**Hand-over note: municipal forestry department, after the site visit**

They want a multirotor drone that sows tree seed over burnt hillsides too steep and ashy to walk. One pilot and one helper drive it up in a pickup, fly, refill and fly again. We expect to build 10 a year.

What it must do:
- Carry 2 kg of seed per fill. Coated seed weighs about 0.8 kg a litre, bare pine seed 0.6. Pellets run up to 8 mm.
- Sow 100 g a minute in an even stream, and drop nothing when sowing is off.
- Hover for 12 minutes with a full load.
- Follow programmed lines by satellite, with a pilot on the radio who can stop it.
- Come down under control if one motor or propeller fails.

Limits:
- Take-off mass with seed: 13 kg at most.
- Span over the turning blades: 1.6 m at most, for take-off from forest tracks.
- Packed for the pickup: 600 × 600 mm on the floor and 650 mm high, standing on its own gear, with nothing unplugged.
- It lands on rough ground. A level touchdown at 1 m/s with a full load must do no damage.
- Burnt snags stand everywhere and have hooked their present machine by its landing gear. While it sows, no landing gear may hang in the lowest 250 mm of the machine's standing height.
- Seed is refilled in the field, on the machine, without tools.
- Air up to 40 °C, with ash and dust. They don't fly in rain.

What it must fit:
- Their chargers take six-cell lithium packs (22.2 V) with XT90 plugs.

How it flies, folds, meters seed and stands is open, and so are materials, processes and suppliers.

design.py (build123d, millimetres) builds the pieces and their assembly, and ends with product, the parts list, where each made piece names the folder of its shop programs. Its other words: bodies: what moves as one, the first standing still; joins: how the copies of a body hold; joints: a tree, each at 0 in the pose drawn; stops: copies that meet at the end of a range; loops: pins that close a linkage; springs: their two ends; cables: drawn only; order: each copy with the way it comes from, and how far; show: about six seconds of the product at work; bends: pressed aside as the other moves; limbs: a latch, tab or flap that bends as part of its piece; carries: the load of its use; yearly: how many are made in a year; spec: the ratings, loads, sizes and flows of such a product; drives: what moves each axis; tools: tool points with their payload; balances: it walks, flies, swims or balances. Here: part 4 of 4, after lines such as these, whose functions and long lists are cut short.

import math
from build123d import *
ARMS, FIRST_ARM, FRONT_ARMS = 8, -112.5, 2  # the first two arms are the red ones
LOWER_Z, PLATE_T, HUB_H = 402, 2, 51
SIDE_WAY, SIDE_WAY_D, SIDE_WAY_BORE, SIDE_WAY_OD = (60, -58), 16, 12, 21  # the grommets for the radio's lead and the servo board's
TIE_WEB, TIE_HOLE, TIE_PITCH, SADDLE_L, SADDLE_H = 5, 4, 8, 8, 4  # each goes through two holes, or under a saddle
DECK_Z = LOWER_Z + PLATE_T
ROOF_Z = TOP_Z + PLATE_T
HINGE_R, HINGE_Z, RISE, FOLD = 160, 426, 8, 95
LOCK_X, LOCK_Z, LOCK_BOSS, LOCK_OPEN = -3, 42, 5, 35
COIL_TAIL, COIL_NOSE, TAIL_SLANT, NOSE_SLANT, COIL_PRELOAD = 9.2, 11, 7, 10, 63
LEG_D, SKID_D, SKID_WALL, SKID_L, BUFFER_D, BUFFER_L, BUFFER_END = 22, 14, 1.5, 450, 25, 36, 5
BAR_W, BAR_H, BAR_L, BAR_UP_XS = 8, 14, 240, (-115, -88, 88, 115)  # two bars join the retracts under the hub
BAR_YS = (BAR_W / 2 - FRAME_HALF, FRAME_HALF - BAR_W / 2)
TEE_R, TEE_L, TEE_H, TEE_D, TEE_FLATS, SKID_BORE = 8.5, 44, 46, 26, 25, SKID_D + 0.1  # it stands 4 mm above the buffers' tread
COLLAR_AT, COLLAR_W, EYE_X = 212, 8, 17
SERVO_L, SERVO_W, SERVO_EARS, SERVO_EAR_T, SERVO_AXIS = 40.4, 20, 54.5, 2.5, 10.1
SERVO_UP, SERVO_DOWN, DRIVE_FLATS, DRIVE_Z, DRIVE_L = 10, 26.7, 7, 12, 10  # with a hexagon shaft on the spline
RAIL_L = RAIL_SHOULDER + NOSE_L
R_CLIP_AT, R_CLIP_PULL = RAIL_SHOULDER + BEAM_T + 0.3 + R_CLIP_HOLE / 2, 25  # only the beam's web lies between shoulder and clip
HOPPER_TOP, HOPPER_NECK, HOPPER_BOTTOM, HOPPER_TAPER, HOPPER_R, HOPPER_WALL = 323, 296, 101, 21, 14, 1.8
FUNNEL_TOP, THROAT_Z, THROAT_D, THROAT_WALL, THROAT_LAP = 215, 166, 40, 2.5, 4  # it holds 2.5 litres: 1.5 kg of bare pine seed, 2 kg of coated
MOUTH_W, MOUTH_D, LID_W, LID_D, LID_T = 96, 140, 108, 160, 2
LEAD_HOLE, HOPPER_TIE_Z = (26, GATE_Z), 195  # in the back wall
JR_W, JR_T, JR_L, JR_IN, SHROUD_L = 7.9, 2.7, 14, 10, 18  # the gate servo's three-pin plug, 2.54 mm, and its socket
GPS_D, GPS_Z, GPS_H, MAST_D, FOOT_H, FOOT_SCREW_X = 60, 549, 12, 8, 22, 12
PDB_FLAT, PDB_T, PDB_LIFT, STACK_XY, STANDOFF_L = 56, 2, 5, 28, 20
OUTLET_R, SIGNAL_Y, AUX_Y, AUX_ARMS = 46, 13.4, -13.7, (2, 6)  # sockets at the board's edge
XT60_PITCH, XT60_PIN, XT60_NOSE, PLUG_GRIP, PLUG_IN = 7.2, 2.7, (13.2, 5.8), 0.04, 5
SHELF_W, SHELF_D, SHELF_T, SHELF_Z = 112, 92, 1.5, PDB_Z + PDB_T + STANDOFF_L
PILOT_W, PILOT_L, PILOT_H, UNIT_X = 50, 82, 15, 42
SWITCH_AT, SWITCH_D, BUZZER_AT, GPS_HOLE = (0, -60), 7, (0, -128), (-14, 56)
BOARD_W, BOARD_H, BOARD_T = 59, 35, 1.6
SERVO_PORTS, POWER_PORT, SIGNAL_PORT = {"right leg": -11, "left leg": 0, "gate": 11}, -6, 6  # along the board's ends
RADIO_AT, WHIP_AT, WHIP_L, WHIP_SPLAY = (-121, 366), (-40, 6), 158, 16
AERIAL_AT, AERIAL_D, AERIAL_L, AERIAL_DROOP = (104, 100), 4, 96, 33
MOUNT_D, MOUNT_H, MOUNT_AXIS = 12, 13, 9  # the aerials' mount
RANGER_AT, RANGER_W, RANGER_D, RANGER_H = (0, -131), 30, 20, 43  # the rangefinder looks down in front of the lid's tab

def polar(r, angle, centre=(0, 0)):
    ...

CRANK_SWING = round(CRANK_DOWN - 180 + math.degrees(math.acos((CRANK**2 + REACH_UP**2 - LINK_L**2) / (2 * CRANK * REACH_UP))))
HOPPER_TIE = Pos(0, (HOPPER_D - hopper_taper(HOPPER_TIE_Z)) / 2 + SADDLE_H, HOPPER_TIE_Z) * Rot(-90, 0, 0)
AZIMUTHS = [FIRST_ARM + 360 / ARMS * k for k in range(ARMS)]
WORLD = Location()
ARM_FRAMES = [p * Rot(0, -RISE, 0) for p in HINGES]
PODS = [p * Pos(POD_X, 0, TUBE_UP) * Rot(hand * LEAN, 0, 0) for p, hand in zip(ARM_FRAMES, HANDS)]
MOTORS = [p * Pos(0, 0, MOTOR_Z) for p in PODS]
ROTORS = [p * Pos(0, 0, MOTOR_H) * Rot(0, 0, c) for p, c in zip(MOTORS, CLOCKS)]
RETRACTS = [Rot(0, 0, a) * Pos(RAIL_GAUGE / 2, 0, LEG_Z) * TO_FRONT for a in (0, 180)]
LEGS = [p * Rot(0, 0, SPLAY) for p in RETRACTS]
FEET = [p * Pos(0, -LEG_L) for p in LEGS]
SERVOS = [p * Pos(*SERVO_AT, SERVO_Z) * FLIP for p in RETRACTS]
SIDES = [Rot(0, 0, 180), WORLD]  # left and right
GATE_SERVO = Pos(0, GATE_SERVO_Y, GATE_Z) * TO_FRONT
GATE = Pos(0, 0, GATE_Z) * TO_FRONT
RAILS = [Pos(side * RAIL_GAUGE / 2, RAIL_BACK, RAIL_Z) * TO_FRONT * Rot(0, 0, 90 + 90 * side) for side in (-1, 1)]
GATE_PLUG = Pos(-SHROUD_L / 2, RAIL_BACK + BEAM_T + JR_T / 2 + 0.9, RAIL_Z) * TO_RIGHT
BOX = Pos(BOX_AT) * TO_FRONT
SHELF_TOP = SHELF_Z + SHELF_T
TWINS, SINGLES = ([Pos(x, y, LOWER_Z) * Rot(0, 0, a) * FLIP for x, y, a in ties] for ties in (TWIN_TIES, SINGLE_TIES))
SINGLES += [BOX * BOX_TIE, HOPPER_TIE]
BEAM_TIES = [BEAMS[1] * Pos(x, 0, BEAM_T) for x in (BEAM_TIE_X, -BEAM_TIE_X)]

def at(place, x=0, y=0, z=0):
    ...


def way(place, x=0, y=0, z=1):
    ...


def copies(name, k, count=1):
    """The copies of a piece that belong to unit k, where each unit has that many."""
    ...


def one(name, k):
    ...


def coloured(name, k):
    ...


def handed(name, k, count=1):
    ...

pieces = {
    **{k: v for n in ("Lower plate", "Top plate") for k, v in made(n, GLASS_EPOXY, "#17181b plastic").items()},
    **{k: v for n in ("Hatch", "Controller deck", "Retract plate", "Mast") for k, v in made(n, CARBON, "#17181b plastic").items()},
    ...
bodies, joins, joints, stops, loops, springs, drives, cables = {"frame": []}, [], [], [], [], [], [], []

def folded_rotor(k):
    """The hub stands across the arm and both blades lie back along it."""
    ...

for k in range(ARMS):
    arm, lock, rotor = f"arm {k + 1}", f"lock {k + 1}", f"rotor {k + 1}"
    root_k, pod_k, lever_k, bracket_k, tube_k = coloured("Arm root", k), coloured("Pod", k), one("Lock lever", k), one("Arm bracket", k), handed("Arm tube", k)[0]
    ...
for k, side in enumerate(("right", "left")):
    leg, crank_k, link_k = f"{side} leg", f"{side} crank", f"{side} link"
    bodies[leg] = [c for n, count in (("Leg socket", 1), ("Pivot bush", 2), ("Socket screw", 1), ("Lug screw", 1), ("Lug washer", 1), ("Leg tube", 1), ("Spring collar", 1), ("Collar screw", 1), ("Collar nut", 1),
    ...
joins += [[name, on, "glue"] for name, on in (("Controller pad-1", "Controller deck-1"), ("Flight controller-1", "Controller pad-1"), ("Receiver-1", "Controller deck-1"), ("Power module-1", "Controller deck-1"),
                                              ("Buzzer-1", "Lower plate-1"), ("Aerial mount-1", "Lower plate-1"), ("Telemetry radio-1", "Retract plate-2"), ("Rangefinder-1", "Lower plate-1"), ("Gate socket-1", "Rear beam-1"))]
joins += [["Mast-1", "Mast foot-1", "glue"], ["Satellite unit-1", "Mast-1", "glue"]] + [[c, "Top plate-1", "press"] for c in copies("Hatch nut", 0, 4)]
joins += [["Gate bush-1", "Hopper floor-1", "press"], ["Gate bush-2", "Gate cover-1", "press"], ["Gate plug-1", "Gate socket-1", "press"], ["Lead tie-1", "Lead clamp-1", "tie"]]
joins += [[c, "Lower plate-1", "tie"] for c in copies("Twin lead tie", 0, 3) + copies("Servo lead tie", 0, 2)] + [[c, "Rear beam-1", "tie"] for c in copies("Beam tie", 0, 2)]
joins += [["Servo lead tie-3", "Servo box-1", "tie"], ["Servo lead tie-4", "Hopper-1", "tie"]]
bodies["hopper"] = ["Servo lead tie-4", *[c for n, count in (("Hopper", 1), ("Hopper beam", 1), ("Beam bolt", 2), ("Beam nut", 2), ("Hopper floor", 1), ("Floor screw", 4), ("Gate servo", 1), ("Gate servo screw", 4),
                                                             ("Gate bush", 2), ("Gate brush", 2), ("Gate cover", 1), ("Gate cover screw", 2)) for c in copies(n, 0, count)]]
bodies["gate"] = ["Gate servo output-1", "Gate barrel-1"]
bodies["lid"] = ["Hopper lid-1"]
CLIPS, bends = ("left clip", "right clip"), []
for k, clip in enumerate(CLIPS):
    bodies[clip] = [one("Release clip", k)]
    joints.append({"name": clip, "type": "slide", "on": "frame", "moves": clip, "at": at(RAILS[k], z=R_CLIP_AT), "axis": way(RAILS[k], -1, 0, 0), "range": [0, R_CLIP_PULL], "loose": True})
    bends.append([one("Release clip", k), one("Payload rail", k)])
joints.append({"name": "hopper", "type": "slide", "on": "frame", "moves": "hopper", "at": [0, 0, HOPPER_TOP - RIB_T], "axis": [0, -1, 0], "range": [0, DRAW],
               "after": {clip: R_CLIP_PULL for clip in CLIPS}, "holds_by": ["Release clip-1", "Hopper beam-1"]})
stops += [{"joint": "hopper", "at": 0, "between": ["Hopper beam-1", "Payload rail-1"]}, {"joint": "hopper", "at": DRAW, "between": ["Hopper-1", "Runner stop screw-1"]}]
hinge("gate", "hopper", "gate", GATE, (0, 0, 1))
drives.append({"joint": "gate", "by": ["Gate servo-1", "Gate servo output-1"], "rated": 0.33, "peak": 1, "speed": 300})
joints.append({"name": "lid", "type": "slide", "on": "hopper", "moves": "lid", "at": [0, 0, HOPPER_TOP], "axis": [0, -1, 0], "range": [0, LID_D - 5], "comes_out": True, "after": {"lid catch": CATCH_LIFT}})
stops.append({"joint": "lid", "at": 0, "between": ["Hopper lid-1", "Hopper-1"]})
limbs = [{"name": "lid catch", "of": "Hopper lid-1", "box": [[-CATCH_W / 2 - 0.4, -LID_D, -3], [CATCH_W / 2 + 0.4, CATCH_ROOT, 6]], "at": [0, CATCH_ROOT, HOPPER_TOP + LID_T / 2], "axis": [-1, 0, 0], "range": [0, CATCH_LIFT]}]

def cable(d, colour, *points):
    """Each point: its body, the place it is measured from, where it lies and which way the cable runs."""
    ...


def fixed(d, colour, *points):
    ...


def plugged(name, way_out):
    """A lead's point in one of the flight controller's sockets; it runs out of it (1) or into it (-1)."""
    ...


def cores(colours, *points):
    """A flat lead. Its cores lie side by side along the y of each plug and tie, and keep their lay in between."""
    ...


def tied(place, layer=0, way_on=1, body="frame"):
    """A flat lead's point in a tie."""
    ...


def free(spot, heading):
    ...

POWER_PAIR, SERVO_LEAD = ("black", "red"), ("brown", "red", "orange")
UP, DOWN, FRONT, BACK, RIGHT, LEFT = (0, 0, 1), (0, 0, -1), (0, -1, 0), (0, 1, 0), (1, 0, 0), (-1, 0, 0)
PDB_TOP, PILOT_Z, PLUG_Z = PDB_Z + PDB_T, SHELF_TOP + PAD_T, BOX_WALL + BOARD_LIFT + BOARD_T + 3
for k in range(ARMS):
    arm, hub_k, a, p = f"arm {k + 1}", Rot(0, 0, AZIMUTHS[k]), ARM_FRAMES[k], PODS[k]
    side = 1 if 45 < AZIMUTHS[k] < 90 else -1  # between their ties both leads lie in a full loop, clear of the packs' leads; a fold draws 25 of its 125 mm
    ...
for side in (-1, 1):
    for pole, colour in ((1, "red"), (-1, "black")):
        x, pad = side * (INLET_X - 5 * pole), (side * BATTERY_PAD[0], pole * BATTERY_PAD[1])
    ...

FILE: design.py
fixed(1, "grey", plugged("ribbon", 1), ((0, SHELF_D / 2 + 8, SHELF_Z + 1), DOWN), ((0, 36, PDB_TOP + 14), FRONT), ((0, 0, PDB_TOP + 9), DOWN))
aux_box, aux_module = (Rot(0, 0, AZIMUTHS[k]) for k in AUX_ARMS)
aux_plug = (PDB_FLAT - PLUG_IN, AUX_Y, PDB_TOP + 3)
cores(POWER_PAIR, ("frame", aux_module, aux_plug, RIGHT), free((-60, 38, 425), UP), free((-51, 35, 439), RIGHT), free((-UNIT_X, 20, SHELF_TOP + 6), FRONT))
cores(POWER_PAIR, ("frame", aux_box, aux_plug, RIGHT), free((57, -44, 415), (0.4, -1, 0)), free((SIDE_WAY[0] + 2.5, SIDE_WAY[1] + 1, LOWER_Z), DOWN), free((76, -66, 390), (1, -0.6, 0)),
      ("frame", TWINS[2] * Rot(90, 0, 0), (0, TIE_WEB / 2 - 0.9, 1.7), RIGHT), free((134, -79, 390), (1, -0.3, -0.4)), free((153, -93, 377), (0, -0.6, -1)),
      ("frame", BOX, (BOARD_W / 2 - PLUG_IN, POWER_PORT, PLUG_Z), LEFT))
fixed(3, "black", ((-UNIT_X, -20, SHELF_TOP + 6), FRONT), ((-27, -54, PILOT_Z + 6), RIGHT), plugged("power", -1))
fixed(2.5, "black", ((UNIT_X - 5, 23, SHELF_TOP + 8), BACK), ((26, 52, PILOT_Z + 6), LEFT), plugged("receiver", -1))
for n in (0, 1):  # the aerials' coaxial leads
    fixed(1.2, "grey", ((UNIT_X + 3 + 4 * n, 23, SHELF_TOP + 8), BACK), ((76, 60 - 3 * n, 436), (1, 0.8, -0.3)),
          ((*polar(MOUNT_D / 2, 210 + 30 * n, AERIAL_AT), DECK_Z + MOUNT_AXIS), (*polar(1, 30 + 30 * n), 0)))
fixed(1.5, "red", plugged("switch", 1), ((*SWITCH_AT, ROOF_Z - 10), UP))
fixed(1.5, "black", plugged("buzzer", 1), ((0, BUZZER_AT[1] + 11, DECK_Z + 5), FRONT))
fixed(2, "black", plugged("rangefinder", 1), ((11, -62, 424), (-0.1, -0.4, -1)), ((6, -92, 403), (-0.1, -1, -0.5)),  # down through the front window
      ((RANGER_AT[0], RANGER_AT[1] + RANGER_D / 2, LOWER_Z - 8), FRONT))
fixed(3.5, "black", ((-20, 0, GPS_Z), DOWN), ((-18, 22, 500), (0.2, 0.6, -1)), ((*GPS_HOLE, ROOF_Z - 1), DOWN), plugged("satellite", -1))
fixed(2.5, "black", plugged("radio", 1), ((-47, -35, PILOT_Z + 8), (-1, -0.8, -0.1)), ((-SIDE_WAY[0], SIDE_WAY[1], DECK_Z), DOWN), ((RADIO_AT[0] + 25, -50, RADIO_AT[1]), LEFT))
cable(2.5, "black", free(*plugged("servos", 1)), free((46, -40, 439), (0.7, -1, -0.3)), free((SIDE_WAY[0] - 2, SIDE_WAY[1] - 2, DECK_Z), DOWN), free((74, -71, 389), (1, -0.6, 0)),
      ("frame", TWINS[2], (0, 1, 1.6), RIGHT), free((132, -80, 396), (1, -0.3, -0.3)), free((145, -91, 387), (0, -1, -0.8)), ("frame", BOX, (BOARD_W / 2 - 3, SIGNAL_PORT, PLUG_Z), LEFT))
servo_lead, gate_ends = (SERVO_AXIS, 0, 4 - SERVO_DOWN), GATE_PLUG * Rot(0, 0, 90)
ports = {name: ("frame", BOX, (PLUG_IN - BOARD_W / 2, y, PLUG_Z), LEFT) for name, y in SERVO_PORTS.items()}
cores(SERVO_LEAD, ports["right leg"], free((60, -99, 350), DOWN), free((76, -100, 337), RIGHT), tied(SINGLES[2]), free((136, -93, 336), (1, 0.4, 0)), free((150, -85, 347), UP),
      ("frame", SERVOS[0], servo_lead, LEFT))
under_bars = [[free((44, y, LOWER_Z - BAR_H - 3 - 2 * layer), BACK) for y in BAR_YS] for layer in (0, 1)]
cores(SERVO_LEAD, ports["left leg"], free((52, -97, 385), (-0.7, 0.4, 1)), tied(TWINS[0], 1), *under_bars[1], tied(TWINS[1], 1), free((24, 70, 399), LEFT), tied(SINGLES[0]), tied(SINGLES[1]),
      free((-130, 64, 388), (-1, 0.3, -0.6)), free((-149, 77, 368), (0, 0.4, -1)), ("frame", SERVOS[1], servo_lead, LEFT))
cores(SERVO_LEAD, ports["gate"], free((56, -97, 393), (-1, 0.4, 0.8)), tied(TWINS[0]), *under_bars[0], tied(TWINS[1]), free((42, 92, 385), (0.1, 0.7, -1)), free((50, 107, 330), DOWN),
      tied(BEAM_TIES[0], 0, -1), ("frame", gate_ends, (0, 0, SHROUD_L), DOWN))
cores(SERVO_LEAD, ("frame", gate_ends, (0, 0, JR_IN - JR_L), DOWN), tied(BEAM_TIES[1], 0, -1), free((-48, 107, 294), DOWN),  # this bight lets the hopper out
      ("hopper", WORLD, (-48, 98, 175), DOWN), ("hopper", WORLD, (-34, 92, 155), RIGHT), ("hopper", WORLD, (-17, 89, 178), (0.2, 0, 1)), tied(HOPPER_TIE, body="hopper"),
      ("hopper", WORLD, (LEAD_HOLE[0], 94, 160), DOWN), ("hopper", GATE, (LEAD_HOLE[0], 0, -79), UP), ("hopper", GATE_SERVO, servo_lead, LEFT))


def put(names, place=WORLD, side=(0, 0, 1), travel=40, **more):
    return {"put": [names] if isinstance(names, str) else names, "from": way(place, *side), "travel": travel, **more}


def tie_on(*names):
    return {"put": list(names), "in_place": "tied"}


def group(name, first, *steps):
    return {"group": name, "steps": [{"put": [first] if isinstance(first, str) else first}, *steps]}


def retract_steps(k):
    p = RETRACTS[k]
    bar_screws, dowels, axle_screws = copies("Side plate screw", k, 4), copies("Side plate dowel", k, 4), copies("Axle screw", k, 2)
    return [
        group(f"link {k + 1}", one("Link", k), put(one("Link bush", 2 * k), p, UP), put(one("Link bush", 2 * k + 1), p, DOWN)),
        group(f"socket {k + 1}", one("Leg socket", k), put(one("Pivot bush", 2 * k), p, UP), put(one("Pivot bush", 2 * k + 1), p, DOWN), put(f"@link {k + 1}", p), put(one("Lug washer", k), p), put(one("Lug screw", k), p)),
        group(f"far plate {k + 1}", one("Retract plate", k), put(one("Spring post", k), p), put(one("Post screw", k), p, DOWN),
              put(one("Cross shaft", k), p), put(one("Axle washer", k), p, DOWN), put(axle_screws[1], p, DOWN), put(f"@socket {k + 1}", p, UP, 75)),
        group(f"retract {k + 1}", one("Servo plate", k), put(one("Crank bush", k), p, DOWN), put(one("Stop post", k), p), put(one("Crank", k), p, DOWN), put(one("Crank circlip", k), p),
              put(copies("Leg servo spacer", k, 4), p), put([one("Leg servo", k), one("Leg servo output", k)], p), put(copies("Leg servo screw", k, 4), p),
              put(f"@far plate {k + 1}", p, DOWN), put(axle_screws[0], p)),
        put(f"@retract {k + 1}", WORLD, DOWN), put(dowels[:2], p), put(dowels[2:], p, DOWN), put(bar_screws[:2], p), put(bar_screws[2:], p, DOWN),
    ]


def arm_steps(k):
    """The lead is drawn through the pinned arm by its small plugs, and the controller goes onto these. Its XT60 goes through the bracket, and is plugged in and tied while the hub is open."""
    a, p, hub = ARM_FRAMES[k], PODS[k], Rot(0, 0, AZIMUTHS[k])
    motor = [one(n, k) for n in ("Motor base", "Motor stator", "Motor magnet ring", "Motor bell")] + copies("Motor bearing", k, 2)
    return [
        group(f"controller {k + 1}", one("Heat sink", k), put(one("Speed controller", k), p)),
        group(f"pod {k + 1}", coloured("Pod", k), put(copies("Damper", k, 4), p, UP, 10), put(copies("Damper eyelet", k, 4), p, DOWN),
              put(one("Lead grommet", k), p, LEFT), put(one("Lamp", k), p, RIGHT), put(motor, p), put(copies("Motor screw", k, 4), p, DOWN)),
        group(f"whole arm {k + 1}", coloured("Arm root", k), put(handed("Arm tube", k), a, RIGHT, 45), put(one("Root pin", k), a, FRONT), put(f"@pod {k + 1}", p, RIGHT),
              put(copies("Pod screw", k, 2), p, FRONT), put(copies("Pod nut", k, 2), p, BACK), put(one("Pod pin", k), a, FRONT),
              put(f"@controller {k + 1}", p, DOWN), put(copies("Heat sink screw", k, 2), p, DOWN), tie_on(one("Pod tie", k))),
        put(f"@whole arm {k + 1}", a, RIGHT), put(one("Arm pivot screw", k), a, FRONT), put(one("Arm pivot washer", k), a, BACK, 15), put(one("Arm pivot nut", k), a, BACK, 15),
        {"put": [one("Arm plug", k)], "path": [at(hub, 12), at(hub, 12, 0, 60)]}, tie_on(one("Bracket tie", k)),
    ]


def lock_steps(k):
    a = ARM_FRAMES[k]
    return [
        group(f"lever {k + 1}", one("Lock lever", k), put(one("Lock spring", k), a * Rot(0, -NOSE_SLANT, 0), LEFT, 25)),
        put(f"@lever {k + 1}", a, (0.3, 0, 1)), put(one("Lock pin", k), a, FRONT), put(one("Lock pin washer", k), a, BACK, 15), put(one("Lock pin nut", k), a, BACK, 15),
    ]


def leg_steps(k):
    p = LEGS[k]
    return [
        group(f"whole leg {k + 1}", one("Skid tee", k), put(one("Skid", k), p, UP, SKID_L / 2 + TEE_L), put(one("Leg tube", k), p, BACK, 45),
              put(one("Tee cross bolt", k), p, RIGHT), put(one("Tee nut", k), p, LEFT), put(one("Skid buffer", 2 * k), p, DOWN), put(one("Skid buffer", 2 * k + 1), p, UP),
              put(one("Spring collar", k), p, BACK, COLLAR_AT), put(one("Collar screw", k), p, UP), put(one("Collar nut", k), p, DOWN)),
        put(f"@whole leg {k + 1}", p, FRONT, 45), put(one("Socket screw", k), p, UP, 60), put(one("Leg spring", k), WORLD, ((1, -1)[k], 0, -0.3)),
    ]


def rotor_steps(k):
    p = ROTORS[k]
    return [
        group(f"propeller {k + 1}", one("Blade hub", k), put(copies("Blade sleeve", k, 2), p), put(copies("Blade washer", k, 2), p), put(handed("Blade", k, 2), p),
              put(copies("Wave washer", k, 2), p), put(coloured("Hub cover", k), p), put(copies("Blade screw", k, 2), p)),
        put(f"@propeller {k + 1}", p), put(copies("Hub screw", k, 2), p),
    ]


order = [
    {"put": ["Lower plate-1"]}, put(copies("Plate grommet", 0, 2) + copies("Side grommet", 0, 2)), put(copies("Mount bar", 0, 2), WORLD, DOWN), put(copies("Mount bar screw", 0, 8)),
    group("power board", "Distribution board-1", put(copies("Arm socket", 0, ARMS))),
    put(copies("Board spacer", 0, 4)), put("@power board"), put(copies("Deck standoff", 0, 4)), put("Lead clamp-1", WORLD, DOWN), put(copies("Board screw", 0, 4), WORLD, DOWN),
    tie_on("Lead tie-1"),
    put("Controller deck-1"), put(copies("Deck screw", 0, 4)), put(["Controller pad-1", "Receiver-1", "Power module-1", "Buzzer-1", "Aerial mount-1"]), put("Flight controller-1"),
    *[group(f"bracket {k + 1}", one("Arm bracket", k), put(copies("Bracket pillar", k, 2), travel=60)) for k in range(ARMS)],
    *[put(f"@bracket {k + 1}") for k in range(ARMS)], put(copies("Bracket screw", 1, 2 * ARMS), WORLD, DOWN),
    *retract_steps(0), *retract_steps(1), put("Telemetry radio-1", WORLD, FRONT), put("Rangefinder-1", WORLD, DOWN),
    group("board box", "Servo box-1", put("Servo board-1", BOX), put("Servo box lid-1", BOX), put(copies("Box screw", 0, 4), BOX, DOWN)),
    put("@board box", WORLD, DOWN), put(copies("Box hanger screw", 0, 2), travel=70), tie_on(*copies("Twin lead tie", 0, 3), *copies("Servo lead tie", 0, 3)),
    *[step for k in range(ARMS) for step in arm_steps(k)],
    group("roof", "Top plate-1", put(copies("Hatch nut", 0, 4), WORLD, DOWN), put(copies("Battery socket", 0, 2), WORLD, DOWN), put(copies("Battery socket screw", 0, 4))),
    put("@roof"), put(copies("Bracket screw", 0, 2 * ARMS)),
    *[step for k in range(ARMS) for step in lock_steps(k)],
    group("mast", "Hatch-1", put("Arming switch-1", WORLD, DOWN), put(["Switch nut-1", "Mast foot-1"]), put(copies("Mast screw", 0, 2), WORLD, DOWN), put("Mast-1"), put("Satellite unit-1")),
    put("@mast"), put(copies("Hatch screw", 0, 4)),
    *leg_steps(0), *leg_steps(1),
    *[put(one("Hopper runner", k), p, LEFT, 30) for k, p in enumerate(SIDES)],
    put(copies("Payload rail", 0, 2), WORLD, FRONT, RAIL_L), *[put(copies("Rail clip", k, 2), p, LEFT, 12) for k, p in enumerate(RAILS)],
    put("Rear beam-1", WORLD, BACK), put(copies("Rail screw", 0, 2), WORLD, BACK), put("Gate socket-1", WORLD, BACK),
    group("cover", "Gate cover-1", put("Gate bush-2", WORLD, BACK)),
    group("meter", "Hopper floor-1", put("Gate bush-1", GATE, UP, 60), put("Gate barrel-1", GATE, UP, 60), put(copies("Gate brush", 0, 2), GATE, UP, 50), put("@cover", GATE), put(copies("Gate cover screw", 0, 2), GATE),
          put(["Gate servo-1", "Gate servo output-1"], WORLD, BACK), put(copies("Gate servo screw", 0, 4), WORLD, BACK)),
    group("dispenser", "Hopper-1", put("@meter", WORLD, DOWN, 70), put(copies("Floor screw", 0, 4), WORLD, DOWN),
          put("Hopper beam-1", WORLD, FRONT), put(copies("Beam bolt", 0, 2), WORLD, FRONT), put(copies("Beam nut", 0, 2), WORLD, BACK), put("Hopper lid-1", WORLD, FRONT, LID_D)),
    put("@dispenser", WORLD, FRONT, 250), put(copies("Runner stop screw", 0, 2), WORLD, DOWN), *[put(one("Release clip", k), p, LEFT, R_CLIP_PULL) for k, p in enumerate(RAILS)],
    put("Gate plug-1", GATE_PLUG, DOWN, 12), tie_on(*copies("Beam tie", 0, 2), "Servo lead tie-4"),
    *[step for k in range(ARMS) for step in rotor_steps(k)],
    put(copies("Battery pad", 0, 2)), put(["Dark battery-1", "Blue battery-1"]), {"put": copies("Battery strap", 0, 4), "in_place": "threaded"}, put(copies("Battery plug", 0, 2)),
]


def flying(turns, retract, gate, seconds):
    return {"move": {**{f"rotor {k + 1}": 360 * turns for k in range(ARMS)}, "right crank": retract, "left crank": retract, "gate": gate}, "seconds": seconds, "steady": True}


def packing(turns, fold, seconds):
    """After landing the blades are swung back, the levers lifted and the arms folded down."""
    move = {name: angle + (360 * turns if name.startswith("rotor") else 0) for k in range(ARMS) for name, angle in folded_rotor(k).items()}
    return {"move": {**move, **{f"lock {k + 1}": LOCK_OPEN for k in range(ARMS)}, **{f"arm {k + 1}": fold for k in range(ARMS)}}, "seconds": seconds}


show = [flying(2, 0, 0, 0.6), flying(6, CRANK_SWING, 0, 1.3), flying(12, CRANK_SWING, 180, 1.5), flying(16, 0, 180, 1.3), packing(16, 0, 0.7), packing(16, FOLD, 1.2)]

product = {
    "name": "Seed-sowing octocopter",
    "yearly": 10,
    "pieces": pieces, "bodies": bodies, "joins": joins, "joints": joints, "stops": stops, "loops": loops, "limbs": limbs, "bends": bends, "springs": springs,
    "drives": drives, "cables": cables, "order": order, "show": show,
    "tools": [{"on": "Hopper-1", "at": [0, 0, (FUNNEL_TOP + HOPPER_NECK) / 2], "payload_kg": 2}],  # one hopperful
    "balances": True,
    "carries": [{"on": ["Hopper-1"], "newtons": 20}],
    "spec": {
        "grams": 8600,  # an estimate: 4.4 kg of airframe, with two packs, electronics and the empty dispenser
        "volts": 22.2,
        "loads": [{"on": "Motor base-1", "newtons": 25, "way": way(MOTORS[0]), "at": at(MOTORS[0])},  # one rotor's full thrust
                  {"on": "Skid-1", "newtons": 550, "way": [0, 0, 1], "at": at(FEET[0])},  # the peak of a level touchdown at 1 m/s, fully laden
                  {"on": "Skid-2", "newtons": 200, "way": [0, 0, 1], "at": at(FEET[1], z=SKID_L / 2 - BUFFER_L / 2)}],  # and of one on a skid's end
    },
}
